**Background**

Workshops, stores and building sites move tools, parts and cartons by hand over smooth concrete floors. They need a two shelf utility cart: two open load decks one above the other, on wheels, pushed from one end. The user also wants hand tools, small parts, a drink and paper towel within reach while working beside it. We expect to make 30,000 a year.

**Goals**

- Carry 220 kg in all, half on each deck.
- Give each deck a clear floor of at least 750 x 500 mm, with an edge at least 50 mm high to hold the goods.
- Leave at least 420 mm clear height between the decks, open from both long sides.
- Let one person push and steer the full cart from one end.
- Hold a paper towel roll of 150 mm diameter and 280 mm length with a 40 mm core. The roll is changed without tools.

**Constraints**

- At most 1,350 mm long and 750 mm wide over everything, to pass workshop doors and turn in aisles.
- Hands hold it between 750 and 950 mm above the floor.
- Empty mass at most 25 kg.
- A deck floor sags at most 10 mm under its full load, also when the cart is left loaded for weeks.
- The handle bears a push or pull of 200 N.
- Damp, oil and daily knocks must not leave load surfaces that need repainting.
- It ships knocked down in one carton. The buyer puts it together with common hand tools.

The designer's answer:

## What the load asks for

Half of 220 kg is 110 kg a tray. I size each tray for 1,222 N, about 125 kg, to keep some margin. The upper tray and handle weigh roughly 8 kg, so each of four corner supports carries (1,222 + 80) / 4 = 325 N.

To allow for uneven floors I count only three of the four wheels: (220 + 20) / 3 = 80 kg each, which castors rated for 100 kg cover. If one wheel hung quite free, a diagonal pair would carry 120 kg each, so the trays must twist enough to keep all four on the floor.

A push of 200 N against blocked wheels puts 50 N sideways on each support. Bracing would stiffen the cart, but on the long sides it would close the openings for cartons. The corner joints must therefore resist the sway themselves.

## Plastic trays on separate columns

Sheet steel is the first alternative. A tray of 940 x 648 mm with 67 mm walls has about 0.82 m² of surface, or 7.7 kg in 1.2 mm sheet. Two of them could fit the mass limit, but every scratch through the paint would start rust. Polypropylene is coloured right through and stands damp and oil, so I use it for both trays, the columns and the handle. It creeps, and that governs the floors.

Legs moulded on to a tray would save joints, but they would make one piece over 500 mm deep in the carton. Separate columns lie flat, and the deepest piece is then the upper tray at 145 mm.

The trays are 940 mm long and the handle tray reaches about 246 mm further, 1,186 mm in all. The width is 648 mm. The upper rim is at 851 mm, and the deck of the handle rises 1.5 degrees to 857 mm at the grip.

## Steering from the handle

Four swivel castors would let the cart drift sideways, so two are fixed. The choice is which end. The grip is about 692 mm from the middle of the cart and the middle of each castor plate 389 mm. With the fixed pair at the far end, a sideways push has a lever of 692 + 389 = 1,081 mm. With the fixed pair under the handle it would have only 303 mm. The swivels therefore go at the handle end.

The castors are bought, with 125 mm wheels, 150 mm high, on 100 x 85 mm plates. The wheel tops pass 25 mm below the tray, and the bolts end 19.5 mm below it, so the forks turn all round.

## Floors that do not hang like a hammock

Each floor is 4 mm thick over diagonal ribs, 3 mm at the root, that form diamonds of 86 x 64 mm. The ribs are 30 mm deep at the walls. In the middle they are 54 mm deep under the lower floor and 74 mm under the upper one, which would creep past 10 mm of sag with 54 mm. With the floor, the section grows from 34 to 58 mm below and to 78 mm above. Bending stiffness goes roughly with the cube of depth, so the middle is about five and twelve times stiffer than it would be with 30 mm ribs throughout. The deep zone is cut off at the corners, where the castor plates need flat pads and the column ledges seat, and it stops short of the handle's lugs.

The walls rise 67 mm above the floor. They hold the goods and act as edge beams.

## Column joints that resist sway

A column is an open corner section with 68 mm flanks and a 4 mm wall. Its area is about 480 mm², so 325 N gives 0.7 MPa. Steady compression is no problem, but a dead stop loads the ends far harder, and an open section twists and buckles early. Four lengthwise ribs and four cross ribs inside tie it into a grid. A closed extruded tube would be stiffer, but would need separate end fittings.

At the bottom a 54 mm tongue enters a socket, and a shoulder stands on the tray's corner wall close above the castor. At the top a ledge carries the upper tray, a 40 mm lip fills its hollow corner, and a 10 mm peg enters a boss. Two screws hold the ledge and one holds the foot. The column is symmetric about the corner's diagonal, so one moulding serves all four corners.

## A handle that slides on

The handle tray holds five bins, a cup well, a small pocket and two hand openings 225 mm wide. Its channels slide up four T-shaped rails on the upper tray. Pushing presses it against the tray, and pulling loads the rail heads with 200 / 4 = 50 N each on average, and more at their tops, because the grip is higher than the rails. Screws alone would have to take the moment of a leaning hand; the rails take it over about 62 mm of height.

Two large mouldings never shrink quite alike. The inner rails have 0.5 mm of play on each side and locate the handle. The outer ones have 1.5 mm. Four screws in slotted lugs stop it from sliding down.

## Paper towel under the bins

The roll hangs on a zinc-plated steel tube of 15.9 mm between two ears of the handle tray. Each end rests on a ledge and is held by a springy barb on the cart's side. The web on the user's side is closed, so a tug on the towel cannot free the bar. To change the roll, the user pushes the bar toward the cart. The floors of the deep bins slope so that a 150 mm roll clears them.

## Making 30,000 a year

Injection moulding suits the four plastic pieces. At an assumed 80 s a cycle, one tray tool runs 30,000 x 80 / 3,600 = 670 hours a year. Rotational moulding could not form these thin ribs.

The trays open straight up and down, so walls, ribs, rails and sockets all have draft along that line. The columns open across the corner, with a slide at each end. The handle tray needs one short side pin for each bar seat. The bar is sawn, turned at the ends and plated.

Castors, bolts, washers, nuts and screws are bought. Each castor has four M8 bolts with 19 mm heads, sunk 0.2 mm below the floor. At 4 N m beyond the lock nut's own drag, a bolt pulls about 4 / (0.2 x 0.008) = 2,500 N. Over 225 mm² under the head that is 11 MPa. Spring washers follow the plastic as it settles, and lock nuts stay on when preload fades.

## Putting it together

1. Lay the upper tray upside down, slide on the handle tray and drive its four screws.
2. Set in the columns and drive two screws through each ledge.
3. Push the lower tray on to the tongues and screw the four feet.
4. Lay the cart on its side and bolt on the castors one at a time.
5. Stand it up and snap in the towel bar.

## Check against the brief

Three changes called for below, to the columns, the swivel castors and the towel bar's barbs, are not yet drawn in the model that follows. It can't be released until all three are in.

- **Load, 220 kg:** to be tested. The castors have margin at 80 kg each, but not if the cart rocks on a diagonal pair. The deep ribs under the upper floor make it twist less, and thicker columns will add to that, so the test must be made with both in. If a wheel still lifts, castors rated for more than 120 kg must go on.
- **Clear floor, 750 x 500 mm:** met, about 880 x 588 mm between the corner sockets of the lower tray, the smaller of the two.
- **Edge, 50 mm:** met, 67 mm.
- **Height between decks, 420 mm:** met, 455 mm from the lower rim to the deepest ribs.
- **Open long sides:** met, 804 mm between columns.
- **One person pushes and steers:** to be tested. At an assumed rolling resistance of 3% the push is 240 x 9.81 x 0.03 = 71 N.
- **Towel roll:** met; a 150 mm roll passes about 2 mm under the cup well, its 280 mm length fits the 588 mm between the ears, its 40 mm core goes over the 15.9 mm tube, and the bar comes out by hand.
- **Length and width:** met, about 1,186 and 648 mm, or 701 mm wide with both swivel wheels turned outward.
- **Hand height:** met, about 857 mm.
- **Mass, 25 kg:** met by estimate at about 21 kg as drawn, which leaves about 4 kg for the three changes; what they add has yet to be worked out.
- **Sag, 10 mm:** to be tested. With 54 mm ribs I estimate 4 mm at once on the upper tray, but about 12 mm after weeks under 110 kg. Steel beams would add parts, so the upper ribs are 74 mm deep. Counted with the floor and walls, they raise the second moment of area along the cart from about 2.4 to 3.5 million mm⁴, and across it they gain more. That gives 12 x 2.4 / 3.5 = 8.2 mm, which weeks under load have to prove. The lower floor keeps 54 mm ribs but spans 778 mm between castors, not 872 mm between columns, so I expect about 12 x (778 / 872)³ = 8.5 mm as drawn. The longer one called for below sags more: it needs the same sum and test, and deeper ribs too if it fails them.
- **Handle, 200 N:** to be tested. I expect under 6 MPa in the columns.
- **No repainting:** met, the load surfaces are unpainted.
- **Carton and tools:** met, with a screwdriver, a 5 mm hex key and a 13 mm spanner. The trays and handle tray stack 145 + 125 + 136 = 406 mm deep, with columns and castors beside the handle tray.

Three weak spots could hurt someone, and I don't accept them. The full 220 kg must not stand on the upper tray alone, yet someone will put it there. A dead stop with a heavy upper load can bring the column ends near yield. The columns need thicker walls, sized and tested so that neither case brings the upper tray down; this costs plastic and cooling time. A lean of about 170 N on the grip can tip the empty cart. The swivel castors must stand further out toward the grip, on a lower tray lengthened at that end, with the column sockets left where they are and the castor bolts clear of them; how far has to be worked out and tried with people leaning on the grip, and it takes room from the user's feet.

I accept some other weak spots. With blocked wheels, a hard push may move the top about 20 mm. On a loaded cart, a lean of 300 N may press the grip down about 20 mm. Spills can seep past the bolts, and thick rib junctions may show slight sinks.

A sharp knock can unsnap the towel bar, and that stays open. The barbs overlap it by only 0.7 mm; they need a deeper overlap that a hand can still free.

design.py (build123d, millimetres) builds the pieces and their assembly, and ends with product, the parts list, where each made piece names the folder of its shop programs. Its other words: bodies: what moves as one, the first standing still; joins: how the copies of a body hold; joints: a tree, each at 0 in the pose drawn; rolls: how it runs on the floor; order: each copy with the way it comes from, and how far; show: about six seconds of the product at work; along: threaded on before the wire is fixed; carries: the load of its use; yearly: how many are made in a year; spec: the ratings, loads, sizes and flows of such a product.

FILE: design.py
"""Two shelf utility cart: two trays, a handle tray and four columns of moulded polypropylene, on bought castors."""
from math import hypot, radians, sqrt, tan

from build123d import *


# Mouldings
WALL = 4
RIB = 2.5  # at the tip
DRAFT = 1
RIB_DRAFT = 0.5
PLAY = 0.3  # between mouldings

# Trays: z = 0 is the underside
LENGTH, WIDTH, HEIGHT = 940, 648, 851  # over the rims; floor to the top rim
TRAY_H = 101
INSET = 10  # from the rim's edge to the wall
BOTTOM_DRAFT = 2
BEAD, ARCH_R = 11, 12  # width of the beads, and the radius where they turn down
SKIRT = 4  # the beads are hollow behind a skirt
RIM_R = 22
RIM_Z = TRAY_H - WALL  # underside of the rim flange
RIB_H, CELL, RIBS = 30, (86, 64), 21  # diamond ribs: depth at the walls, diagonals, number each way
CROWN, TOP_CROWN = 24, 44  # how much deeper the ribs are under the middle of the bottom and the top tray's floor
CROWN_BASE, CROWN_FLAT = (860, 590, 220), (640, 370, 145)  # length, width and corner chamfer
GATE_POST = 6  # in the middle of the ribs: the melt enters through it
PAD = 32  # how far a castor's pad reaches past its inner bolts
FLOOR_Z, FLOOR_R = RIB_H + WALL, 2
CORNER, STEP = 78, 12  # the top tray's stepped corners: length along each wall, and how far they stand in
CORNER_WALL = 4.5  # at its root; the draft thins it
SEAT = 86  # a rib fences off each column's seat, clear of the step above it
SOCKET_IN, SOCKET_WALL = 26, 3  # the bottom tray's stepped corners hold the tongues: inner side from the rim's edge, wall at its top

# Columns: z = 0 is the foot, and +x points out across the corner
POST, POST_R = 68, 30  # width of a flank, outer radius
BLUNT = 1.3  # taken off the flanks' edges
LAP = 9  # how far a column overlaps each tray
LEDGE = 3.5  # thickness of the ledge and the shoulder
LEDGE_REACH, GUSSET_H = 36, 50  # of the ledge past the middle; height of its gussets at the middle
SPOT = 0.2  # depth of the flat seats under the heads
LIP, LIP_H, LIP_WALL = 8.8, 40, 3.5  # ribbed lip that fills the top tray's corner: over its ribs, height, wall
LIP_RIBS = (44, 58)  # from the rim's edges: they bear on the step
PEG_D, PEG_H, PEG_CORE = 10, 12, 4
FINS, FIN = (-36, -20, 20, 36), 1.8  # ribs from foot to ledge keep the open section from twisting: places, tip
RIB_REACH = 6  # past the middle: the flanks' edges screen them
CROSS_RIBS = 4  # evenly spaced
FOOT_BOSS_H = 24

# Handle tray: x = 0 is the end of the top tray, z = 0 that tray's underside
REACH, BOW_R, NOSE_R, EDGE_R = 247, 2800, 38, 11
RAKE, CHEEK_DRAFT = 1.5, 5  # the deck rises toward the grip, and the cheeks spread toward the ears
CHEEK_TAPER = 0.6  # toward the grip, as draft for the side pins
GRIP_W, GRIP_Z = 51, 87
GRIP_L, GRIP_LIP_Z, GRIP_SET = 556, 96, 11  # between the noses the front ends in a lip, and its wall is set back
BACK, BACK_WALL = 0.5, 4.5  # gap at the top tray, and the wall behind it
WELL_Z = 110  # level at which the wells are sized
UNDER_RIM = TRAY_H - BEAD - PLAY
EAR_Z = -28
CHEEK = [(-13, 27, 3), (50, 27, 12), (69, EAR_Z, 15), (93, EAR_Z, 15), (134, 48, 25), (210, 69, 30), (230, GRIP_Z, 15)]  # x, z, radius
BIN_IN, BIN_OUT = 53, 297  # from the middle
BIN_R, DIVIDER = 3.5, 2.5
DEEP_X, DEEP_W, DEEP_Z = 3.5, 62.5, 38
DEEP_SLOPE = 19  # the floor rises toward the grip, and clears a towel roll of 150
SHALLOW_OUT = 292
SHALLOW_W, SHALLOW_Z = 55, 69
SHALLOW_BINS = [(-SHALLOW_OUT, -BIN_IN), (BIN_IN, 135), (135 + DIVIDER, 216)]
HAND_OUT, HAND_R, HAND_Z = 278, 6, 88
CUP_X, CUP_D, CUP_Z = 53, 76, 55  # its floor clears the roll too
NOTCH_END, NOTCH_W = 126, 22
POCKET_X, POCKET_D, POCKET_Z = 170, 58, 85
GRIP_WALL = 3.5
GRIP_RIBS, GRIP_RIB, GRIP_RIB_PITCH = 6, 2, 36  # they end level with the lip, short of the fingers
RAILS = (-288, -51, 51, 288)  # T-rails by the deep bins' end walls take the moment of a hand on the grip
RAIL_FLOAT = (1.5, 0.5, 0.5, 1.5)  # side play: the inner two locate the handle, the outer two allow for shrinkage
RAIL_W, RAIL_L, RAIL_LEAD = 20, 70, 1
CHANNEL_W, CHANNEL_LIP = 31, 4
LUGS = (-237, -165, 165, 237)  # screwed under the top tray beside the roll, they take the hand's weight
LUG_L, LUG_H, LUG_SCREW, LUG_SLOT, BRACE = 35, 15, 25, 9, 40

# Towel bar of 5/8 in tube, and its seats
BAR_D, BAR_WALL, BAR_L = 15.875, 2.1, 630
BAR_END_D, BAR_END_L, BAR_BREAK = 13.6, 21.5, 0.4
BAR_X, BAR_Z = 83, -14
WEB, WEB_IN = 3.2, 294  # thickness at the seat, and inner edge at the deck
SEAT_BACK, SEAT_PAST = 3, 1  # the notched web is cranked: its tip stands back from the bar's axis, its root reaches past it
BARB, BARB_L, BARB_RAMP = 0.7, 11, 1  # on the springy tip below the notch: overlap with the bar, length, run-out

# Castors, bought: z = 0 is the top of the plate
WHEEL_D, WHEEL_W, TREAD_R, RIM_D, RIM_SET = 125, 32, 7, 104, 3
CASTOR_H, TRAIL = 150, 35
PLATE_L, PLATE_W, PLATE_R, SHEET = 100, 85, 8, 2.5
HOLES_X, HOLES_Y = 80, 60  # standard plate for M8 bolts
HUB_D, HUB_L, AXLE_D, AXLE_AF, AXLE_HEAD = 24, 40, 8, 13, 5.5
RACE_D, RACE_H, KINGPIN_D = 60, 11, 12
LEG_W, LEG_TIP = 54, 12

# Fasteners, bought
# The castor bolts are tightened to 4 N m, until their spring washers lie flat
BOLT_D, BOLT_L, BOLT_THREAD, BOLT_SHANK = 8, 50, 48, 7.1  # flat round head, M8 x 50
BOLT_HEAD_D, BOLT_HEAD_H, BOLT_KEY = 19, 3.3, 5
BOLT_HOLE, BOLT_BORE, BOLT_BOSS = 9, 8.6, 18  # in the plate; in the tray, and its boss
BOLT_IN, RECESS_D, RECESS_H = 41, 20, 3.5  # the outer bolt from the rim's edges; the heads lie below the floor
WASHER_D, WASHER_BORE, WASHER_H = 14.8, 8.1, 2  # DIN 127 B, drawn pressed flat
NUT_AF, NUT_H, NUT_RING_D, NUT_RING_H = 13, 6.8, 12.2, 2.4  # ISO 7040
SCREW_D, SCREW_L, SCREW_HEAD_D, SCREW_HEAD_H = 6, 22, 11.4, 5
SCREW_HOLE, PILOT_D, SCREW_BOSS = 6.6, 4.9, 12
LEDGE_IN, FOOT_IN = (46, 60), 25  # the columns' screws from the rim's edges

# Places that follow from the sizes
TOP_Z = HEIGHT - TRAY_H
FOOT_Z = CASTOR_H + FLOOR_Z
SHOULDER_Z = RIM_Z - LAP - FLOOR_Z
COLUMN_H = TOP_Z + LAP - FOOT_Z
LEDGE_HOLES = [((POST - sum(LEDGE_IN)) / sqrt(2), way * (LEDGE_IN[1] - LEDGE_IN[0]) / sqrt(2)) for way in (1, -1)]
FOOT_HOLE = ((POST - 2 * FOOT_IN) / sqrt(2), 0)
NOTCH_X, NOTCH_Z = BAR_X - SEAT_BACK, BAR_Z - sqrt(BAR_END_D**2 / 4 - SEAT_BACK**2)  # the barb's edge
SEAT_X, SEAT_Z = BAR_X + SEAT_PAST, BAR_Z - BAR_END_D / 2  # the ledge on which the bar lies
CRANK_Y = WEB_IN + BARB_L + BARB_RAMP
EDGE_Y = POST / sqrt(2) - BLUNT
HEAD_Z = FLOOR_Z - RECESS_H
AXLE_Z = WHEEL_D / 2 - CASTOR_H
POST_X, POST_Y = (LENGTH - POST) / 2, (WIDTH - POST) / 2  # axis of the peg
CASTOR_X, CASTOR_Y = (LENGTH - HOLES_X) / 2 - BOLT_IN, (WIDTH - HOLES_Y) / 2 - BOLT_IN
PAD_X, PAD_Y = CASTOR_X - HOLES_X / 2 - PAD, CASTOR_Y - HOLES_Y / 2 - PAD
SIDES = [(1, 1), (-1, 1), (-1, -1), (1, -1)]
POSTS = [(i * POST_X, j * POST_Y) for i, j in SIDES]
CASTORS = [(i * CASTOR_X, j * CASTOR_Y) for i, j in SIDES]
BOLTS = [(x + i * HOLES_X / 2, y + j * HOLES_Y / 2) for x, y in CASTORS for i, j in SIDES]
LUG_SCREWS = [(LENGTH / 2 - LUG_SCREW, y) for y in LUGS]
LEDGE_SCREWS = [(i * (LENGTH / 2 - a), j * (WIDTH / 2 - b)) for i, j in SIDES for a, b in (LEDGE_IN, LEDGE_IN[::-1])]
FOOT_SCREWS = [(i * (LENGTH / 2 - FOOT_IN), j * (WIDTH / 2 - FOOT_IN)) for i, j in SIDES]
BELOW, ABOVE = (Align.CENTER, Align.CENTER, Align.MAX), (Align.CENTER, Align.CENTER, Align.MIN)
FROM_LEFT, FROM_BASE = (Align.MIN, Align.CENTER), (Align.CENTER, Align.MIN)


def level(z):
    return Plane.XY.offset(z)


def lean(height, angle):
    return height * tan(radians(angle))


def tray_plan(inset, radius=POST_R):
    with BuildSketch() as plan:
        RectangleRounded(LENGTH - 2 * inset, WIDTH - 2 * inset, radius - inset)
    return plan.sketch


def corner_squares(side):
    """A square that reaches so far in from each corner of a tray."""
    with BuildSketch() as squares:
        with GridLocations(LENGTH, WIDTH, 2, 2):
            RectangleRounded(2 * side, 2 * side, FLOOR_R)
    return squares.sketch


def beads(side, width):
    """The beads of two facing walls, between the columns: a flange whose skirt turns down at both ends."""
    length = side - 2 * (POST + PLAY)
    with BuildPart() as frame:
        with BuildSketch(level(RIM_Z)) as outline:
            Rectangle(length, width)
        extrude(amount=-RIM_Z, taper=RIB_DRAFT)
        extrude(outline.sketch, amount=WALL, taper=DRAFT)
        with BuildSketch(level(RIM_Z)):
            Rectangle(length - 2 * SKIRT, width - 2 * SKIRT)
        extrude(amount=-RIM_Z, taper=-RIB_DRAFT, mode=Mode.SUBTRACT)
        with BuildSketch(Plane.XZ) as arch:
            Trapezoid(length - 2 * BEAD, TRAY_H - BEAD, 90 - RIB_DRAFT, align=FROM_BASE)
            fillet(arch.vertices().group_by(Axis.Y)[-1], ARCH_R)
        extrude(amount=LENGTH, both=True, mode=Mode.SUBTRACT)
    return frame.part


def crown(depth):
    """The shallow mound under a floor, out of which its ribs are cored"""
    with BuildPart() as mound:
        for z, (length, width, corner) in ((0, CROWN_BASE), (-depth, CROWN_FLAT)):
            with BuildSketch(level(z)) as plan:
                Rectangle(length, width)
                chamfer(plan.vertices(), corner)
        loft(ruled=True)
    return mound.part


def rib_cells(inset, clear_x, clear_y, depth):
    """The hollows between the ribs under a floor. A rib fences off each corner beyond clear_x, clear_y."""
    root, deep = RIB + 2 * lean(RIB_H, RIB_DRAFT), RIB_H + depth
    long, short = CELL
    with BuildPart() as cells:
        with BuildSketch() as plan:
            add(tray_plan(inset))
            with GridLocations(LENGTH, WIDTH, 2, 2):
                Rectangle(LENGTH - 2 * clear_x + RIB, WIDTH - 2 * clear_y + RIB, mode=Mode.SUBTRACT)
        extrude(amount=RIB_H, taper=RIB_DRAFT)
        extrude(plan.sketch, amount=-depth)
        for way in (1, -1):
            with BuildSketch(Plane((0, 0, RIB_H), x_dir=(short, way * long, 0), z_dir=(-way * long, short, 0))):
                with GridLocations(long * short / hypot(long, short), 0, RIBS, 1):
                    Trapezoid(root, deep, 90 - RIB_DRAFT, align=FROM_BASE)
            extrude(amount=LENGTH, both=True, mode=Mode.SUBTRACT)
        with Locations((0, 0, -depth)):
            Cone(GATE_POST / 2, GATE_POST / 2 + lean(deep, RIB_DRAFT), deep, align=ABOVE, mode=Mode.SUBTRACT)
    return cells.part


def bosses(places, d):
    with BuildPart() as posts:
        with Locations(*places):
            Cone(d / 2, d / 2 + lean(RIB_H, RIB_DRAFT), RIB_H, align=ABOVE)
    return posts.part


def bottom_room():
    """The inside of the bottom tray: bays out to the walls, and a core that steps in round the sockets."""
    with BuildPart() as room:
        with BuildSketch(level(TRAY_H)):
            add(tray_plan(INSET + WALL - lean(WALL, BOTTOM_DRAFT)))
        extrude(amount=FLOOR_Z - TRAY_H, taper=BOTTOM_DRAFT)
        with BuildSketch(level(TRAY_H)):
            add(corner_squares(POST + WALL))
        extrude(amount=-TRAY_H, taper=-RIB_DRAFT, mode=Mode.SUBTRACT)
        fillet(room.faces().sort_by(Axis.Z)[0].edges(), FLOOR_R)
        with BuildSketch(level(TRAY_H)):
            add(tray_plan(SOCKET_IN + SOCKET_WALL, BOLT_IN))
        extrude(amount=FLOOR_Z - TRAY_H, taper=DRAFT)
    return room.part


def sockets():
    """In each corner of the bottom tray, a pocket for a column's tongue, and room above the wall for its shoulder."""
    with BuildPart() as pockets:
        with BuildSketch(level(RIM_Z)):
            add(tray_plan(INSET + WALL))
        extrude(amount=FLOOR_Z - RIM_Z, taper=BOTTOM_DRAFT)
        with Locations((0, 0, FLOOR_Z + SHOULDER_Z)):
            Box(2 * LENGTH, 2 * WIDTH, LAP + WALL, align=ABOVE)
        with BuildSketch(level(TRAY_H)):
            add(corner_squares(POST + WALL - SOCKET_WALL))
        extrude(amount=-TRAY_H, taper=RIB_DRAFT, mode=Mode.INTERSECT)
        with BuildSketch(level(TRAY_H)):
            add(tray_plan(SOCKET_IN, BOLT_IN))
        extrude(amount=-TRAY_H, taper=-RIB_DRAFT, mode=Mode.SUBTRACT)
    return pockets.part


def make_bottom_tray():
    under = INSET + WALL + lean(RIM_Z - RIB_H, BOTTOM_DRAFT)
    with BuildPart() as pads:  # ribs through the bolts carry each castor plate
        with BuildSketch():
            add(tray_plan(under))
            with GridLocations(LENGTH, WIDTH, 2, 2):
                Rectangle(LENGTH - 2 * PAD_X - RIB, WIDTH - 2 * PAD_Y - RIB, mode=Mode.INTERSECT)
        extrude(amount=RIB_H, taper=RIB_DRAFT)
        with BuildSketch():
            with GridLocations(2 * CASTOR_X, 0, 2, 1), GridLocations(HOLES_X / 2, 0, 3, 1):
                Rectangle(RIB, WIDTH)
        extrude(amount=RIB_H, taper=-RIB_DRAFT, mode=Mode.SUBTRACT)
        with BuildSketch():
            with GridLocations(0, 2 * CASTOR_Y, 1, 2), GridLocations(0, HOLES_Y, 1, 2):
                Rectangle(LENGTH, RIB)
        extrude(amount=RIB_H, taper=-RIB_DRAFT, mode=Mode.SUBTRACT)
    with BuildPart() as tray:
        add([beads(LENGTH, WIDTH), crown(CROWN)])
        add(beads(WIDTH, LENGTH), rotation=(0, 0, 90))
        with BuildSketch(level(TRAY_H)):
            add(tray_plan(INSET - lean(WALL, BOTTOM_DRAFT)))
        extrude(amount=-TRAY_H, taper=BOTTOM_DRAFT)
        add([bottom_room(), sockets(), rib_cells(under, PAD_X, PAD_Y, CROWN), pads.part], mode=Mode.SUBTRACT)
        add(bosses(BOLTS, BOLT_BOSS))
        with Locations(*[(x, y, HEAD_Z) for x, y in BOLTS]):
            Cone(RECESS_D / 2 + SOCKET_WALL, RECESS_D / 2 + WALL, WALL, align=BELOW)
            Cone(RECESS_D / 2, RECESS_D / 2 + lean(WALL, DRAFT), WALL, align=ABOVE, mode=Mode.SUBTRACT)
            Cone(BOLT_BORE / 2 + lean(HEAD_Z, RIB_DRAFT), BOLT_BORE / 2, HEAD_Z, align=BELOW, mode=Mode.SUBTRACT)
        with BuildSketch(level(FLOOR_Z)):
            with Locations(*FOOT_SCREWS):
                Circle(SCREW_HOLE / 2)
        extrude(amount=-WALL, taper=-DRAFT, mode=Mode.SUBTRACT)
    return tray.part


def rail_section(grow=0, sideways=(0, 0, 0, 0)):
    """The four T-rails of the top tray, from x = 0 at its end."""
    with BuildSketch() as rails:
        for y, side in zip(RAILS, sideways):
            with Locations((grow, y)):
                Rectangle(SKIRT + 2 * grow, RAIL_W + 2 * side, align=(Align.MAX, Align.CENTER))
                Rectangle(INSET + SKIRT, SKIRT + 2 * side, align=(Align.MAX, Align.CENTER))
    return rails.sketch


def top_room(grow=0, bays=True):
    """The inside of the top tray: a core as small as the corners allow, and bays that reach out to the walls between them."""
    inset = INSET + WALL - lean(WALL, DRAFT) - grow
    with BuildPart() as room:
        with BuildSketch(level(TRAY_H)):
            if bays:
                add(tray_plan(inset))
                add(corner_squares(CORNER - grow), mode=Mode.SUBTRACT)
            add(tray_plan(inset + STEP, POST_R + STEP / 2))
        extrude(amount=FLOOR_Z - grow - TRAY_H, taper=DRAFT)
        if not grow:
            fillet(room.faces().sort_by(Axis.Z)[0].edges(), FLOOR_R)
    return room.part


def make_top_tray():
    under = INSET + WALL + lean(RIM_Z - RIB_H, DRAFT)
    with BuildPart() as seats:  # each corner is cored out up to the rim
        for side, height in ((SEAT - RIB / 2, RIB_H), (CORNER - RIB, RIM_Z)):
            with BuildSketch():
                add(tray_plan(INSET + CORNER_WALL - lean(RIM_Z, RIB_DRAFT)))
                add(corner_squares(side), mode=Mode.INTERSECT)
            extrude(amount=height, taper=RIB_DRAFT)
        add(top_room(WALL, bays=False), mode=Mode.SUBTRACT)
        for inset in (POST / 2, LEDGE_IN[0]):  # ribs through the bosses of the peg and the screws
            with BuildSketch():
                Rectangle(LENGTH - 2 * inset + RIB, WIDTH - 2 * inset + RIB)
                Rectangle(LENGTH - 2 * inset - RIB, WIDTH - 2 * inset - RIB, mode=Mode.SUBTRACT)
            extrude(amount=RIB_H, taper=-RIB_DRAFT, mode=Mode.SUBTRACT)
    with BuildPart() as rails:
        with BuildSketch(level(RIM_Z)):
            with Locations((LENGTH / 2, 0)):
                add(rail_section())
        extrude(amount=-RAIL_L, taper=RIB_DRAFT)
        chamfer(rails.edges().group_by(Axis.Z)[0], RAIL_LEAD)
    with BuildPart() as tray:
        with BuildSketch(level(RIM_Z)) as rim:
            add(tray_plan(0, RIM_R))
        extrude(amount=WALL - BEAD, taper=RIB_DRAFT)
        extrude(rim.sketch, amount=WALL, taper=DRAFT)
        with BuildSketch(level(RIM_Z)):
            add(tray_plan(SKIRT, RIM_R))
        extrude(amount=WALL - BEAD, taper=-RIB_DRAFT, mode=Mode.SUBTRACT)
        with BuildSketch(level(RIM_Z)):
            add(tray_plan(INSET))
        extrude(amount=-RIM_Z, taper=DRAFT)
        add([beads(LENGTH, WIDTH), rails.part, crown(TOP_CROWN)])
        add([top_room(), rib_cells(under, LENGTH / 2 - SEAT, WIDTH / 2 - SEAT, TOP_CROWN), seats.part], mode=Mode.SUBTRACT)
        add([bosses(LEDGE_SCREWS + LUG_SCREWS, SCREW_BOSS), bosses(POSTS, PEG_D + 2 * RIB)])
        with BuildSketch():  # the columns' ledges are let in
            add(corner_squares(POST + PLAY))
        extrude(amount=LAP, taper=DRAFT, mode=Mode.SUBTRACT)
        with BuildSketch():
            with Locations(*LEDGE_SCREWS, *LUG_SCREWS):
                Circle(PILOT_D / 2)
        extrude(amount=RIB_H + WALL / 4, taper=RIB_DRAFT, mode=Mode.SUBTRACT)
        with BuildSketch(level(LAP)):
            with Locations(*POSTS):
                Circle((PEG_D + PLAY) / 2)
        extrude(amount=RIB_H - LAP, taper=DRAFT, mode=Mode.SUBTRACT)
    return tray.part


def column_plan(inset, side, radius=POST_R):
    """A square on its point, whose rounded corner lies so far inside the column's outer face."""
    with BuildSketch() as plan:
        with Locations(((POST - 2 * inset - side) / sqrt(2), 0)):
            Rectangle(side, side, rotation=45)
        fillet(plan.vertices().sort_by(Axis.X)[-1], radius - inset)
    return plan.sketch


def column_plate(z, thick):
    """A plate across a column, which thickens toward the corner."""
    with BuildPart() as plate:
        with BuildSketch(Plane.XZ):
            with Locations(Location((2 * POST - LEDGE_REACH, z + thick / 2), 90)):
                Trapezoid(thick + 2 * lean(2 * POST, RIB_DRAFT), 2 * POST, 90 - RIB_DRAFT, align=FROM_BASE)
        extrude(amount=POST, both=True)
    return plate.part


def column_fins(places, tip):
    """The section of ribs along a column, which thicken toward the corner."""
    with BuildSketch() as fins:
        with Locations(*[Location((POST - LEDGE_REACH, y), 90) for y in places]):
            Trapezoid(tip + 2 * lean(POST, RIB_DRAFT), POST, 90 - RIB_DRAFT, align=FROM_BASE)
    return fins.sketch


def column_lip():
    """It stands in the top tray's corner, between the outer wall and the step"""
    outer = INSET + WALL
    with BuildPart() as lip:
        with BuildSketch(level(COLUMN_H)):
            with Locations(*[((POST - 2 * far) / sqrt(2), 0) for far in LIP_RIBS]), PolarLocations(0, 3, -45, 90, endpoint=True):
                Rectangle(POST, LIP_WALL, align=FROM_LEFT)
        extrude(amount=LIP_H, taper=RIB_DRAFT)
        for thick, radius, mode in ((LIP, POST_R + STEP / 2, Mode.INTERSECT), (LIP_WALL, POST_R, Mode.ADD)):
            with BuildSketch(level(COLUMN_H)):
                add(column_plan(outer, POST - outer - WALL))
                add(column_plan(outer + thick, 2 * POST, radius), mode=Mode.SUBTRACT)
            extrude(amount=LIP_H, taper=RIB_DRAFT, mode=mode)
    return lip.part

def make_column():
    tongue = INSET + WALL + lean(LAP, BOTTOM_DRAFT) + PLAY
    with BuildPart() as span:  # all that lies between the gussets
        with BuildSketch(Plane.XZ):
            low, high = SHOULDER_Z, COLUMN_H - LEDGE - RIB
            Polygon((-LEDGE_REACH, low), (LEDGE_REACH, low + 2 * GUSSET_H), (LEDGE_REACH, high - 2 * GUSSET_H), (-LEDGE_REACH, high), align=None)
        extrude(amount=POST, both=True)
    with BuildPart() as gussets:  # in the middle, at the tongue and under the ledge
        extrude(column_fins([0], FIN), amount=COLUMN_H)
        add(span.part, mode=Mode.SUBTRACT)
    with BuildPart() as clear:  # the ribs stay behind the flanks and the socket's wall
        with BuildSketch(level(TRAY_H - FLOOR_Z)) as inner:
            add(column_plan(SOCKET_IN - PLAY, 2 * POST, BOLT_IN))
        extrude(amount=COLUMN_H)
        with Locations((-RIB_REACH - POST / 2, 0)):
            Box(POST, 2 * POST, COLUMN_H, align=ABOVE)
        add(span.part, mode=Mode.INTERSECT)
        extrude(inner.sketch, amount=-TRAY_H, taper=-RIB_DRAFT)
        extrude(inner.sketch, amount=2 * GUSSET_H)
    with BuildPart() as outside:  # body
        with BuildSketch(level(SHOULDER_Z)):
            add(column_plan(0, POST))
        extrude(amount=COLUMN_H - SHOULDER_Z)
        with BuildSketch(level(SHOULDER_Z)):
            add(column_plan(tongue, POST - tongue - BLUNT))
        extrude(amount=-SHOULDER_Z, taper=BOTTOM_DRAFT)
        Box(2 * POST, 2 * EDGE_Y, COLUMN_H, align=ABOVE, mode=Mode.INTERSECT)  # the flanks' edges are blunt
    with BuildPart() as hollow:
        with BuildSketch(level(SHOULDER_Z)):
            add(column_plan(WALL, 2 * POST))
        extrude(amount=COLUMN_H)
        with BuildSketch(level(SHOULDER_Z)):
            add(column_plan(tongue + WALL, 2 * POST))
        extrude(amount=-SHOULDER_Z, taper=BOTTOM_DRAFT)
        plates = [(0, WALL), (SHOULDER_Z, LEDGE), (COLUMN_H - LEDGE - SPOT, LEDGE + SPOT)]
        plates += [(SHOULDER_Z + k * (COLUMN_H - SHOULDER_Z) / (CROSS_RIBS + 1), FIN) for k in range(1, CROSS_RIBS + 1)]
        add([column_plate(z, thick) for z, thick in plates], mode=Mode.SUBTRACT)
        extrude(column_fins(FINS, FIN), amount=COLUMN_H, mode=Mode.SUBTRACT)
        add(gussets.part, mode=Mode.SUBTRACT)
        add(extrude(column_fins([0], SCREW_BOSS), amount=COLUMN_H, mode=Mode.PRIVATE) & column_plate(0, FOOT_BOSS_H), mode=Mode.SUBTRACT)
    with BuildPart() as column:
        add(outside.part)
        add([hollow.part, clear.part], mode=Mode.SUBTRACT)
        add(column_lip())
        with Locations((0, 0, COLUMN_H)):
            Cone(PEG_D / 2, PEG_D / 2 - lean(PEG_H, DRAFT), PEG_H, align=ABOVE)
            Cone(PEG_CORE / 2, PEG_CORE / 2 + lean(PEG_H, DRAFT), PEG_H, align=ABOVE, mode=Mode.SUBTRACT)
        with BuildSketch(level(COLUMN_H - LEDGE)):
            with Locations(*LEDGE_HOLES):
                SlotCenterPoint((-LEDGE_REACH / 2, 0), (0, 0), SCREW_HEAD_D + 2)
        extrude(amount=-WALL, mode=Mode.SUBTRACT)
        with Locations(*[(x, y, COLUMN_H) for x, y in LEDGE_HOLES]):
            Hole(SCREW_HOLE / 2, LEDGE)
        with BuildSketch():
            with Locations(FOOT_HOLE):
                Circle(PILOT_D / 2)
        extrude(amount=FOOT_BOSS_H - RIB, taper=RIB_DRAFT, mode=Mode.SUBTRACT)
    return column.part


def bow(inset):
    """All that lies behind the bowed front of the handle tray."""
    with BuildSketch() as plan:
        with Locations(Location((REACH - BOW_R, 0), 180)):
            Circle(BOW_R - inset)
    return plan.sketch


def handle_body(inset=0):
    """The handle tray as a solid, drawn on past its back: a raked deck with round edges, two cheeks and a bowed front."""
    deck = Plane((0, 0, TRAY_H), z_dir=(-lean(1, RAKE), 0, 1))
    with BuildPart() as body:
        with BuildSketch(level(EAR_Z - WALL)) as plan:
            side = [(x, WIDTH / 2 - inset - lean(x - BAR_X, CHEEK_TAPER)) for x in (LENGTH, -POST)]
            Polygon(*side, *[(x, -y) for x, y in side[::-1]], align=None)
            add(bow(inset - lean(GRIP_Z - EAR_Z + WALL, CHEEK_DRAFT)), mode=Mode.INTERSECT)
            fillet(plan.vertices().filter_by_position(Axis.X, 0, LENGTH), NOSE_R - inset)
        extrude(amount=2 * TRAY_H, taper=CHEEK_DRAFT)
        split(bisect_by=deck.offset(-inset), keep=Keep.BOTTOM)
        fillet(body.faces().sort_by(Axis.Z)[-1].edges().sort_by(Axis.X)[1:], EDGE_R - inset)
    return body.part


def handle_side():
    """The handle tray from the side: cheek and ear, and the step under the top tray's rim."""
    back = BACK + lean(WELL_Z - UNDER_RIM, DRAFT)
    tab = CHEEK[0][0] - lean(UNDER_RIM - CHEEK[0][1], DRAFT)
    with BuildSketch() as side:
        Polygon(*[p[:2] for p in CHEEK], (2 * REACH, GRIP_Z), (2 * REACH, 2 * TRAY_H),
                (back + lean(2 * TRAY_H - UNDER_RIM, DRAFT), 2 * TRAY_H), (back, UNDER_RIM), (tab, UNDER_RIM), align=None)
        for x, z, radius in CHEEK:
            fillet(side.vertices().sort_by_distance((x, z, 0))[0], radius)
    return side.sketch


def well(plan, floor, slope, grow):
    with BuildPart() as room:
        with BuildSketch(level(WELL_Z)):
            add(plan)
        extrude(amount=floor - grow - WELL_Z - 1, taper=DRAFT)
        split(bisect_by=Plane((DEEP_X, 0, floor), z_dir=(-lean(1, slope), 0, 1)).offset(-grow))
        if not grow:
            fillet(room.faces().sort_by(Axis.Z)[0].edges(), FLOOR_R)
    return room.part


def wells(grow=0):
    """Bins, cup well with its notch, round pocket and hand openings, grown by a wall."""
    shallow_x = DEEP_X + DEEP_W + DIVIDER
    hand_x = shallow_x + SHALLOW_W + DIVIDER
    bins = [(DEEP_X, DEEP_W, *span, DEEP_Z) for span in ((-BIN_OUT, -BIN_IN), (BIN_IN, BIN_OUT))]
    bins += [(shallow_x, SHALLOW_W, *span, SHALLOW_Z) for span in SHALLOW_BINS]
    bins += [(CUP_X, NOTCH_END - CUP_X, -NOTCH_W / 2, NOTCH_W / 2, SHALLOW_Z)]
    with BuildPart() as rooms:
        for x, across, y0, y1, floor in bins:
            with BuildSketch(mode=Mode.PRIVATE) as plan, Locations((x + across / 2, (y0 + y1) / 2)):
                RectangleRounded(across + 2 * grow, y1 - y0 + 2 * grow, BIN_R + grow)
            add(well(plan.sketch, floor, DEEP_SLOPE if x == DEEP_X else 0, grow))
        for x, d, floor in ((CUP_X, CUP_D, CUP_Z), (POCKET_X, POCKET_D, POCKET_Z)):
            with BuildSketch(mode=Mode.PRIVATE) as plan, Locations((x, 0)):
                Circle(d / 2 + grow)
            add(well(plan.sketch, floor, 0, grow))
        with BuildSketch(level(WELL_Z)) as hands:
            with Locations(*[(hand_x - grow, way * (BIN_IN + HAND_OUT) / 2) for way in (1, -1)]):
                Rectangle(REACH, HAND_OUT - BIN_IN + 2 * grow, align=FROM_LEFT)
            add(bow(GRIP_W - grow), mode=Mode.INTERSECT)
            fillet(hands.vertices(), HAND_R + grow)
        extrude(amount=HAND_Z - WELL_Z, taper=DRAFT)
    return rooms.part


def blocks(places, front, back, bottom, width=CHANNEL_W):
    """Blocks on the back of the handle tray, from under the top tray's rim downward."""
    with BuildPart() as row:
        with BuildSketch(level(UNDER_RIM)):
            with Locations(*[(front, y) for y in places]):
                Rectangle(back - front, width, align=FROM_LEFT)
        extrude(amount=bottom - UNDER_RIM, taper=RIB_DRAFT)
    return row.part


def handle_mounts():
    """Four channels for the rails, and four ribbed lugs, each with a brace under a deep bin"""
    lip, wall = -SKIRT - PLAY - CHANNEL_LIP, BACK + WALL
    heel = lip - lean(UNDER_RIM, RIB_DRAFT)
    with BuildPart() as mounts:
        add([blocks(RAILS, -LUG_L, wall, RIM_Z - RAIL_L), blocks(LUGS, -LUG_L, wall, -LUG_H), blocks(LUGS, 0, REACH, -LUG_H, WALL)])
        with BuildSketch(Plane.XZ):
            Polygon((lip, UNDER_RIM), (heel, 0), (-LUG_L, 0), (-LUG_L, -WALL), (heel, -LUG_H), (wall, -LUG_H), (wall + BRACE, UNDER_RIM), align=None)
        extrude(amount=WIDTH, both=True, mode=Mode.INTERSECT)
        with BuildSketch(level(RIM_Z)):
            add(rail_section(PLAY, RAIL_FLOAT))
        extrude(amount=-RIM_Z, taper=RIB_DRAFT, mode=Mode.SUBTRACT)
        add(blocks(LUGS, -POST, BACK, 0, CHANNEL_W - 2 * WALL), mode=Mode.SUBTRACT)
        with BuildSketch(level(-WALL)):
            with Locations(*[(-POST, y) for y in LUGS]):
                Rectangle(POST - PLAY, CHANNEL_W - 2 * (WALL + lean(UNDER_RIM, RIB_DRAFT)), align=FROM_LEFT)
        extrude(amount=-LUG_H, taper=-RIB_DRAFT, mode=Mode.SUBTRACT)
        with BuildSketch(level(-WALL)):
            with Locations(*[(-LUG_SCREW, y) for y in LUGS]):
                SlotOverall(LUG_SLOT, SCREW_HOLE, rotation=90)
        extrude(amount=WALL, taper=-DRAFT, mode=Mode.SUBTRACT)
    return mounts.part


def under_grip():
    """What is taken off the front between the noses, below the lip."""
    with BuildPart() as room:
        with BuildSketch(level(GRIP_LIP_Z)):
            Rectangle(2 * REACH, GRIP_L, align=FROM_LEFT)
            add(bow(GRIP_SET - WALL / 2), mode=Mode.SUBTRACT)
        extrude(amount=-TRAY_H, taper=-DRAFT)
    return room.part


def bar_notch():
    """The opening of a notch: the bar's end has play over the ledge at its root, and snaps past the barb at its tip."""
    draft = lean(SEAT_X + PLAY - NOTCH_X, DRAFT)
    low, high, top = NOTCH_Z + draft, NOTCH_Z + BAR_END_D - BARB - draft, SEAT_Z + BAR_END_D + PLAY
    with BuildSketch(Plane.YZ.offset(SEAT_X + PLAY)) as notch:
        Polygon((WEB_IN - WALL, low), (WEB_IN + BARB_L, low), (CRANK_Y, SEAT_Z), (WIDTH, SEAT_Z),
                (WIDTH, top), (CRANK_Y, top), (WEB_IN + BARB_L, high), (WEB_IN - WALL, high), align=None)
    return notch.sketch


def ear_webs():
    """Two webs stiffen each ear: the cranked one carries the bar's end, the flat one stops it; a rib ties them to the bins"""
    tip, crank, mitre = WEB_IN + lean(WELL_Z - BAR_Z, RIB_DRAFT), SEAT_BACK + SEAT_PAST, lean(WEB, 45 / 2)
    with BuildPart() as webs:
        with BuildSketch(level(BAR_Z)) as plan:
            Polygon((NOTCH_X, tip), (NOTCH_X, CRANK_Y), (SEAT_X, CRANK_Y + crank), (SEAT_X, tip + POST), (SEAT_X - WEB, tip + POST),
                    (SEAT_X - WEB, CRANK_Y + crank + mitre), (NOTCH_X - WEB, CRANK_Y + mitre), (NOTCH_X - WEB, tip), align=None)
            with Locations((BAR_X + BAR_END_D / 2 + PLAY, tip)):
                Rectangle(WEB, POST, align=(Align.MIN, Align.MIN))
        extrude(amount=WELL_Z - BAR_Z, taper=-RIB_DRAFT)
        extrude(plan.sketch, amount=EAR_Z, taper=RIB_DRAFT)
        extrude(bar_notch(), amount=3 * WEB, dir=(-1, 0, 0), taper=-DRAFT, mode=Mode.SUBTRACT)
        with BuildSketch(level(WELL_Z)):
            with Locations((DEEP_W, SHALLOW_OUT)):
                Rectangle(SHALLOW_W, WALL, align=(Align.MIN, Align.MIN))
        extrude(amount=SHALLOW_Z - WELL_Z, taper=DRAFT)
        mirror(about=Plane.XZ)
    return webs.part


def make_handle_tray():
    with BuildPart() as hollow:
        add(handle_body(WALL))
        with BuildSketch(Plane.XZ):  # back wall
            low = CHEEK[0][1]
            Polygon((BACK, WELL_Z), (BACK + lean(WELL_Z - low, DRAFT), low),
                    (BACK + BACK_WALL - lean(WELL_Z - low, RIB_DRAFT), low), (BACK + BACK_WALL, WELL_Z), align=None)
        extrude(amount=WIDTH, both=True, mode=Mode.SUBTRACT)
        back = Plane((BACK, 0, WELL_Z), z_dir=(1, 0, lean(1, DRAFT)))
        add(split(wells(WALL), bisect_by=back, mode=Mode.PRIVATE), mode=Mode.SUBTRACT)
        with BuildSketch(level(WELL_Z)):  # two spines carry the middle of the grip
            with Locations(*[(DEEP_W / 2, way * (BIN_IN - WALL / 2)) for way in (1, -1)]):
                Rectangle(REACH, WALL, align=FROM_LEFT)
            add(bow(GRIP_SET + GRIP_WALL / 2), mode=Mode.INTERSECT)
        extrude(amount=SHALLOW_Z - WALL - WELL_Z, taper=DRAFT, mode=Mode.SUBTRACT)
        with BuildSketch(level(WELL_Z)):  # ribs under the grip
            with Locations(*[(POCKET_X, way * (BIN_IN + HAND_OUT) / 2) for way in (1, -1)]):
                with GridLocations(0, GRIP_RIB_PITCH, 1, GRIP_RIBS):
                    Rectangle(REACH, GRIP_RIB, align=FROM_LEFT)
        extrude(amount=GRIP_LIP_Z - WELL_Z, taper=RIB_DRAFT, mode=Mode.SUBTRACT)
        with BuildSketch(level(WELL_Z)):  # the grip's front wall
            add(bow(GRIP_SET))
            add(bow(GRIP_SET + GRIP_WALL), mode=Mode.SUBTRACT)
            Rectangle(2 * REACH, WIDTH, align=FROM_LEFT, mode=Mode.INTERSECT)
        extrude(amount=HAND_Z - WELL_Z, taper=DRAFT, mode=Mode.SUBTRACT)
        add(ear_webs(), mode=Mode.SUBTRACT)
    with BuildPart() as handle:
        add(handle_body())
        add([hollow.part, under_grip()], mode=Mode.SUBTRACT)
        with BuildSketch(Plane.XZ):
            add(handle_side())
        extrude(amount=WIDTH, both=True, mode=Mode.INTERSECT)
        add(handle_mounts())
        add(wells(), mode=Mode.SUBTRACT)
        deck = handle.faces().filter_by_position(Axis.Z, TRAY_H, WELL_Z).sort_by(SortBy.AREA)[-1]
        hands = [wire for wire in deck.inner_wires() if wire.bounding_box().min.X > CUP_X + DEEP_W]
        fillet([edge for wire in hands for edge in wire.edges()], FLOOR_R)
    return handle.part


def make_towel_bar():
    with BuildPart() as bar:
        Cylinder(BAR_END_D / 2, BAR_L)
        Cylinder(BAR_D / 2, BAR_L - 2 * BAR_END_L)
        fillet(bar.edges().filter_by(GeomType.CIRCLE), BAR_BREAK)
        Hole(BAR_D / 2 - BAR_WALL)
    return bar.part


def make_wheel():
    with BuildPart() as wheel:
        Cylinder(WHEEL_D / 2, WHEEL_W)
        fillet(wheel.edges().filter_by(GeomType.CIRCLE), TREAD_R)
        with Locations((0, 0, WHEEL_W / 2), (0, 0, -WHEEL_W / 2)):
            Cylinder(RIM_D / 2, 2 * RIM_SET, mode=Mode.SUBTRACT)
        Cylinder(HUB_D / 2, HUB_L - 0.4)
        Hole(AXLE_D / 2 + 0.1)
    return wheel.part


def castor_plate():
    with BuildPart() as plate:
        with BuildSketch():
            RectangleRounded(PLATE_L, PLATE_W, PLATE_R)
            with GridLocations(HOLES_X, HOLES_Y, 2, 2):
                Circle(BOLT_HOLE / 2, mode=Mode.SUBTRACT)
        extrude(amount=-SHEET)
    return plate.part


def castor_fork(top, outline, axle_x):
    """A crown and two legs of bent sheet, with the axle bolt and its nut."""
    with BuildPart() as fork:
        with BuildSketch(Plane.YZ):
            with Locations((0, top - CASTOR_H)):
                RectangleRounded(HUB_L + 2 * SHEET, 2 * CASTOR_H, 2 * SHEET)
                RectangleRounded(HUB_L, 2 * (CASTOR_H - SHEET), SHEET, mode=Mode.SUBTRACT)
        extrude(amount=WHEEL_D, both=True)
        with BuildSketch(Plane.XZ) as side:
            Polygon(*outline, align=None)
            fillet(side.vertices().group_by(Axis.Y)[0], 0.75 * LEG_TIP)
        extrude(amount=WHEEL_D, both=True, mode=Mode.INTERSECT)
        with Locations(Location((axle_x, 0, AXLE_Z), (90, 0, 0))):
            Cylinder(AXLE_D / 2, HUB_L)
        for way in (1, -1):
            with BuildSketch(Plane.XZ.offset(way * (HUB_L / 2 + SHEET))):
                with Locations((axle_x, AXLE_Z)):
                    RegularPolygon(AXLE_AF / 2, 6, major_radius=False)
            extrude(amount=way * AXLE_HEAD)
    return fork.part


def make_fixed_bracket():
    leg = [(LEG_W / 2, 0), (LEG_W / 2, AXLE_Z + LEG_TIP), (0.75 * LEG_TIP, AXLE_Z - LEG_TIP)]
    with BuildPart() as bracket:
        add(castor_plate())
        add(castor_fork(-SHEET, leg[::-1] + [(-x, z) for x, z in leg], 0))
    return bracket.part


def make_swivel_plate():
    neck = RACE_H + SHEET + 0.2
    with BuildPart() as plate:
        add(castor_plate())
        with Locations((0, 0, -SHEET)):
            Cone(RACE_D / 2 - SHEET, RACE_D / 2 - 2 * SHEET, RACE_H / 2, align=BELOW)  # upper ball race
            Cylinder(KINGPIN_D / 2, neck, align=BELOW)
        with Locations((0, 0, -SHEET - neck)):
            Cylinder(0.75 * KINGPIN_D, SHEET, align=BELOW)  # the kingpin's riveted head
    return plate.part


def make_swivel_fork():
    top, tip = -SHEET - RACE_H, AXLE_Z - LEG_TIP
    leg = [(-TRAIL - LEG_TIP, tip), (LEG_TIP / 2 - TRAIL, tip), (RACE_D / 2, top - RACE_H), (RACE_D / 2, top), (-RACE_D / 2, top)]
    with BuildPart() as fork:
        add(castor_fork(top, leg, -TRAIL))
        with Locations((0, 0, top)):
            Cone(RACE_D / 2, RACE_D / 2 - SHEET, RACE_H / 2 - 0.05, align=ABOVE)  # lower ball race
            Hole(KINGPIN_D / 2 + 0.1, RACE_H)
    return fork.part


def make_bolt():
    with BuildPart() as bolt:
        Cylinder(BOLT_HEAD_D / 2, BOLT_HEAD_H, align=ABOVE)
        chamfer(bolt.edges().sort_by(Axis.Z)[-1], BOLT_HEAD_H / 2)
        Cylinder(BOLT_SHANK / 2, BOLT_L - BOLT_THREAD, align=BELOW)
        with Locations((0, 0, BOLT_THREAD - BOLT_L)):
            Cylinder(BOLT_D / 2, BOLT_THREAD, align=BELOW)
        with BuildSketch(level(BOLT_HEAD_H)):
            RegularPolygon(BOLT_KEY / 2, 6, major_radius=False)
        extrude(amount=SPOT - BOLT_HEAD_H, mode=Mode.SUBTRACT)
    return bolt.part


def make_washer():
    with BuildPart() as washer:
        Cylinder(WASHER_D / 2, WASHER_H, align=ABOVE)
        Hole(WASHER_BORE / 2)
        with Locations(Location((WASHER_D / 2, 0, WASHER_H / 2), (30, 0, 0))):  # the split
            Box(WASHER_D, WASHER_H / 4, WASHER_D, mode=Mode.SUBTRACT)
    return washer.part


def make_nut():
    with BuildPart() as nut:
        with BuildSketch():
            RegularPolygon(NUT_AF / 2, 6, major_radius=False)
        extrude(amount=NUT_H)
        Cylinder(NUT_RING_D / 2, NUT_H + NUT_RING_H, align=ABOVE)
        Hole(BOLT_D / 2)
    return nut.part


def make_screw():
    point = 0.8 * SCREW_D
    with BuildPart() as screw:
        Cylinder(SCREW_HEAD_D / 2, SCREW_HEAD_H, align=ABOVE)
        fillet(screw.edges().sort_by(Axis.Z)[-1], SCREW_HEAD_H / 2)
        Cylinder(SCREW_D / 2, SCREW_L - point, align=BELOW)
        with Locations((0, 0, point - SCREW_L)):
            Cone(SCREW_D / 10, SCREW_D / 2, point, align=BELOW)
        with Locations((0, 0, SCREW_HEAD_H)), PolarLocations(0, 2, angular_range=180):  # cross recess
            Box(SCREW_D, SCREW_D / 5, SCREW_HEAD_H, mode=Mode.SUBTRACT)
    return screw.part

if __name__ == "__main__":
    column, wheel, bolt, washer, nut, screw = make_column(), make_wheel(), make_bolt(), make_washer(), make_nut(), make_screw()
    plate, fork, bracket = make_swivel_plate(), make_swivel_fork(), make_fixed_bracket()
    swivels, fixed = [CASTORS[3], CASTORS[0]], [CASTORS[2], CASTORS[1]]
    assembly = Compound(children=[
        Location((0, 0, CASTOR_H)) * make_bottom_tray(),  # Bottom tray-1
        Location((0, 0, TOP_Z)) * make_top_tray(),  # Top tray-1
        Location((LENGTH / 2, 0, TOP_Z)) * make_handle_tray(),  # Handle tray-1
        *[Location((x, y, FOOT_Z), (0, 0, 45 + 90 * k)) * column for k, (x, y) in enumerate(POSTS)],  # Column
        Location((LENGTH / 2 + BAR_X, 0, TOP_Z + BAR_Z), (90, 0, 0)) * make_towel_bar(),  # Towel bar-1
        *[Location((x, y, CASTOR_H)) * plate for x, y in swivels],  # Swivel castor plate
        *[Location((x, y, CASTOR_H)) * fork for x, y in swivels],  # Swivel castor fork
        *[Location((x - TRAIL, y, WHEEL_D / 2), (90, 0, 0)) * wheel for x, y in swivels],  # Swivel castor wheel
        *[Location((x, y, CASTOR_H)) * bracket for x, y in fixed],  # Fixed castor bracket
        *[Location((x, y, WHEEL_D / 2), (90, 0, 0)) * wheel for x, y in fixed],  # Fixed castor wheel
        *[Location((x, y, CASTOR_H + HEAD_Z)) * bolt for x, y in BOLTS],  # Castor bolt
        *[Location((x, y, CASTOR_H - SHEET - WASHER_H)) * washer for x, y in BOLTS],  # Spring washer
        *[Location((x, y, CASTOR_H - SHEET - WASHER_H), (180, 0, 0)) * nut for x, y in BOLTS],  # Nut
        *[Location((x, y, TOP_Z + LAP - LEDGE), (180, 0, 0)) * screw for x, y in LEDGE_SCREWS],  # Screw
        *[Location((x, y, TOP_Z - WALL), (180, 0, 0)) * screw for x, y in LUG_SCREWS],  # Screw
        *[Location((x, y, CASTOR_H + RIB_H), (180, 0, 0)) * screw for x, y in FOOT_SCREWS],  # Screw
    ])


def copies(name, first, last):
    return [f"{name}-{k}" for k in range(first, last + 1)]


GREY = "#b9bcc0 plastic"
SWIVEL = "swivel castor, top plate 100 x 85, 125 x 32 rubber, 150 high, 100 kg"
FIXED = "fixed castor, top plate 100 x 85, 125 x 32 rubber, 150 high, 100 kg"
STEEL = {"material": "zinc steel", "finish": "zinc steel"}
TYRE = {"material": "rubber", "finish": "grey rubber", "grams": 400}  # a rubber tread on a plastic core
CASTOR_SIDES = [(1, -CASTOR_Y), (2, CASTOR_Y)]
CASTOR_PARTS = {1: ["Swivel castor plate", "Swivel castor fork", "Swivel castor wheel"], -1: ["Fixed castor bracket", "Fixed castor wheel"]}
UP, DOWN = [0, 0, 1], [0, 0, -1]

product = {
    "name": "Two shelf utility cart",
    "yearly": 30000,
    "pieces": {
        "Bottom tray": {"folder": "bottom_tray", "material": "PP", "finish": GREY},
        "Top tray": {"folder": "top_tray", "material": "PP", "finish": GREY},
        "Handle tray": {"folder": "handle_tray", "material": "PP", "finish": GREY},
        "Column": {"folder": "column", "material": "PP", "finish": GREY},
        "Towel bar": {"folder": "towel_bar", "material": "mild steel S235", "finish": "zinc steel"},
        "Swivel castor plate": {"bought": SWIVEL, "grams": 300, **STEEL},
        "Swivel castor fork": {"bought": SWIVEL, "grams": 400, **STEEL},
        "Swivel castor wheel": {"bought": SWIVEL, **TYRE},
        "Fixed castor bracket": {"bought": FIXED, "grams": 480, **STEEL},
        "Fixed castor wheel": {"bought": FIXED, **TYRE},
        "Castor bolt": {"bought": "furniture connector bolt M8 x 50, 5 mm hex socket, zinc steel", "grams": 21.5, **STEEL,
                        "threads": [{"male": True, "d": BOLT_D, "pitch": 1.25, "from": [0, 0, -BOLT_L], "to": [0, 0, BOLT_THREAD - BOLT_L]}]},
        "Spring washer": {"bought": "spring lock washer M8, DIN 127 B, 8.1 x 14.8 x 2", "grams": 1.6, **STEEL},
        "Nut": {"bought": "ISO7040 M8"},
        "Screw": {"bought": "TAPPING 6x22"},
    },
    "bodies": {
        "frame": ["Bottom tray-1"],
        **{f"fork {k}": [f"Swivel castor fork-{k}"] for k in (1, 2)},
        **{f"swivel wheel {k}": [f"Swivel castor wheel-{k}"] for k in (1, 2)},
        **{f"fixed wheel {k}": [f"Fixed castor wheel-{k}"] for k in (1, 2)},
    },
    "joins": [["Towel bar-1", "Handle tray-1", "snap"]],  # it is pushed out toward the cart to take a roll
    "joints": [joint for k, y in CASTOR_SIDES for joint in (
        {"name": f"swivel {k}", "type": "hinge", "on": "frame", "moves": f"fork {k}", "at": [CASTOR_X, y, CASTOR_H], "axis": UP},
        {"name": f"swivel wheel {k}", "type": "hinge", "on": f"fork {k}", "moves": f"swivel wheel {k}", "at": [CASTOR_X - TRAIL, y, WHEEL_D / 2], "axis": [0, 1, 0]},
        {"name": f"fixed wheel {k}", "type": "hinge", "on": "frame", "moves": f"fixed wheel {k}", "at": [-CASTOR_X, y, WHEEL_D / 2], "axis": [0, 1, 0]})],
    "rolls": {"along": [1, 0, 0], "wheels": [[f"{kind.lower()} wheel {k}", f"{kind} castor wheel-{k}"] for kind in ("Swivel", "Fixed") for k in (1, 2)]},
    "order": [  # built upside down, the castors on its side, the bar when it stands; the ways are given as it stands
        {"put": ["Top tray-1"]},
        {"put": ["Handle tray-1"], "from": DOWN, "travel": 120},
        {"put": copies("Screw", 9, 12), "from": DOWN, "travel": 30},
        {"put": copies("Column", 1, 4), "from": DOWN, "travel": 60},
        *[{"put": copies("Screw", 2 * k + 1, 2 * k + 2), "path": [[0, 0, -45], [-100 * i, -100 * j, 0], [0, 0, -600]]} for k, (i, j) in enumerate(SIDES)],
        {"put": ["Bottom tray-1"], "from": DOWN, "travel": 90},
        {"put": copies("Screw", 13, 16), "from": DOWN, "travel": 60},
        *[step for k, (i, j) in enumerate(SIDES) for step in (  # one castor at a time
            {"put": copies("Castor bolt", 4 * k + 1, 4 * k + 4), "path": [[0, 0, 140], [-200 * i, -200 * j, 0], [0, 500 * j, 0]]},
            {"put": [f"{part}-{2 if j > 0 else 1}" for part in CASTOR_PARTS[i]], "from": DOWN, "travel": 200},
            {"put": copies("Spring washer", 4 * k + 1, 4 * k + 4), "from": DOWN, "travel": 30},
            {"put": copies("Nut", 4 * k + 1, 4 * k + 4), "from": DOWN, "travel": 30})],
        {"put": ["Towel bar-1"], "path": [[-15, 0, 0], [0, 0, -100]]},
    ],
    "show": [
        {"move": {"roll": 400}, "seconds": 2},
        {"move": {"swivel 1": 180, "swivel 2": 180}, "seconds": 1},
        {"move": {"roll": 0}, "seconds": 2},
        {"move": {"swivel 1": 360, "swivel 2": 360}, "seconds": 1},
    ],
    "carries": [{"on": [tray], "newtons": 1222, "at": [0, 0, z + FLOOR_Z]}  # 249 kg spread over both floors, put at their middles
                for tray, z in (("Top tray-1", TOP_Z), ("Bottom tray-1", CASTOR_H))],
    "spec": {"size": [1187, 648, 851], "grams": 20800,
             "loads": [{"on": "Handle tray-1", "newtons": 220, "way": [-1, 0, 0], "at": [LENGTH / 2 + REACH - GRIP_W / 2, 0, HEIGHT]}]},
}
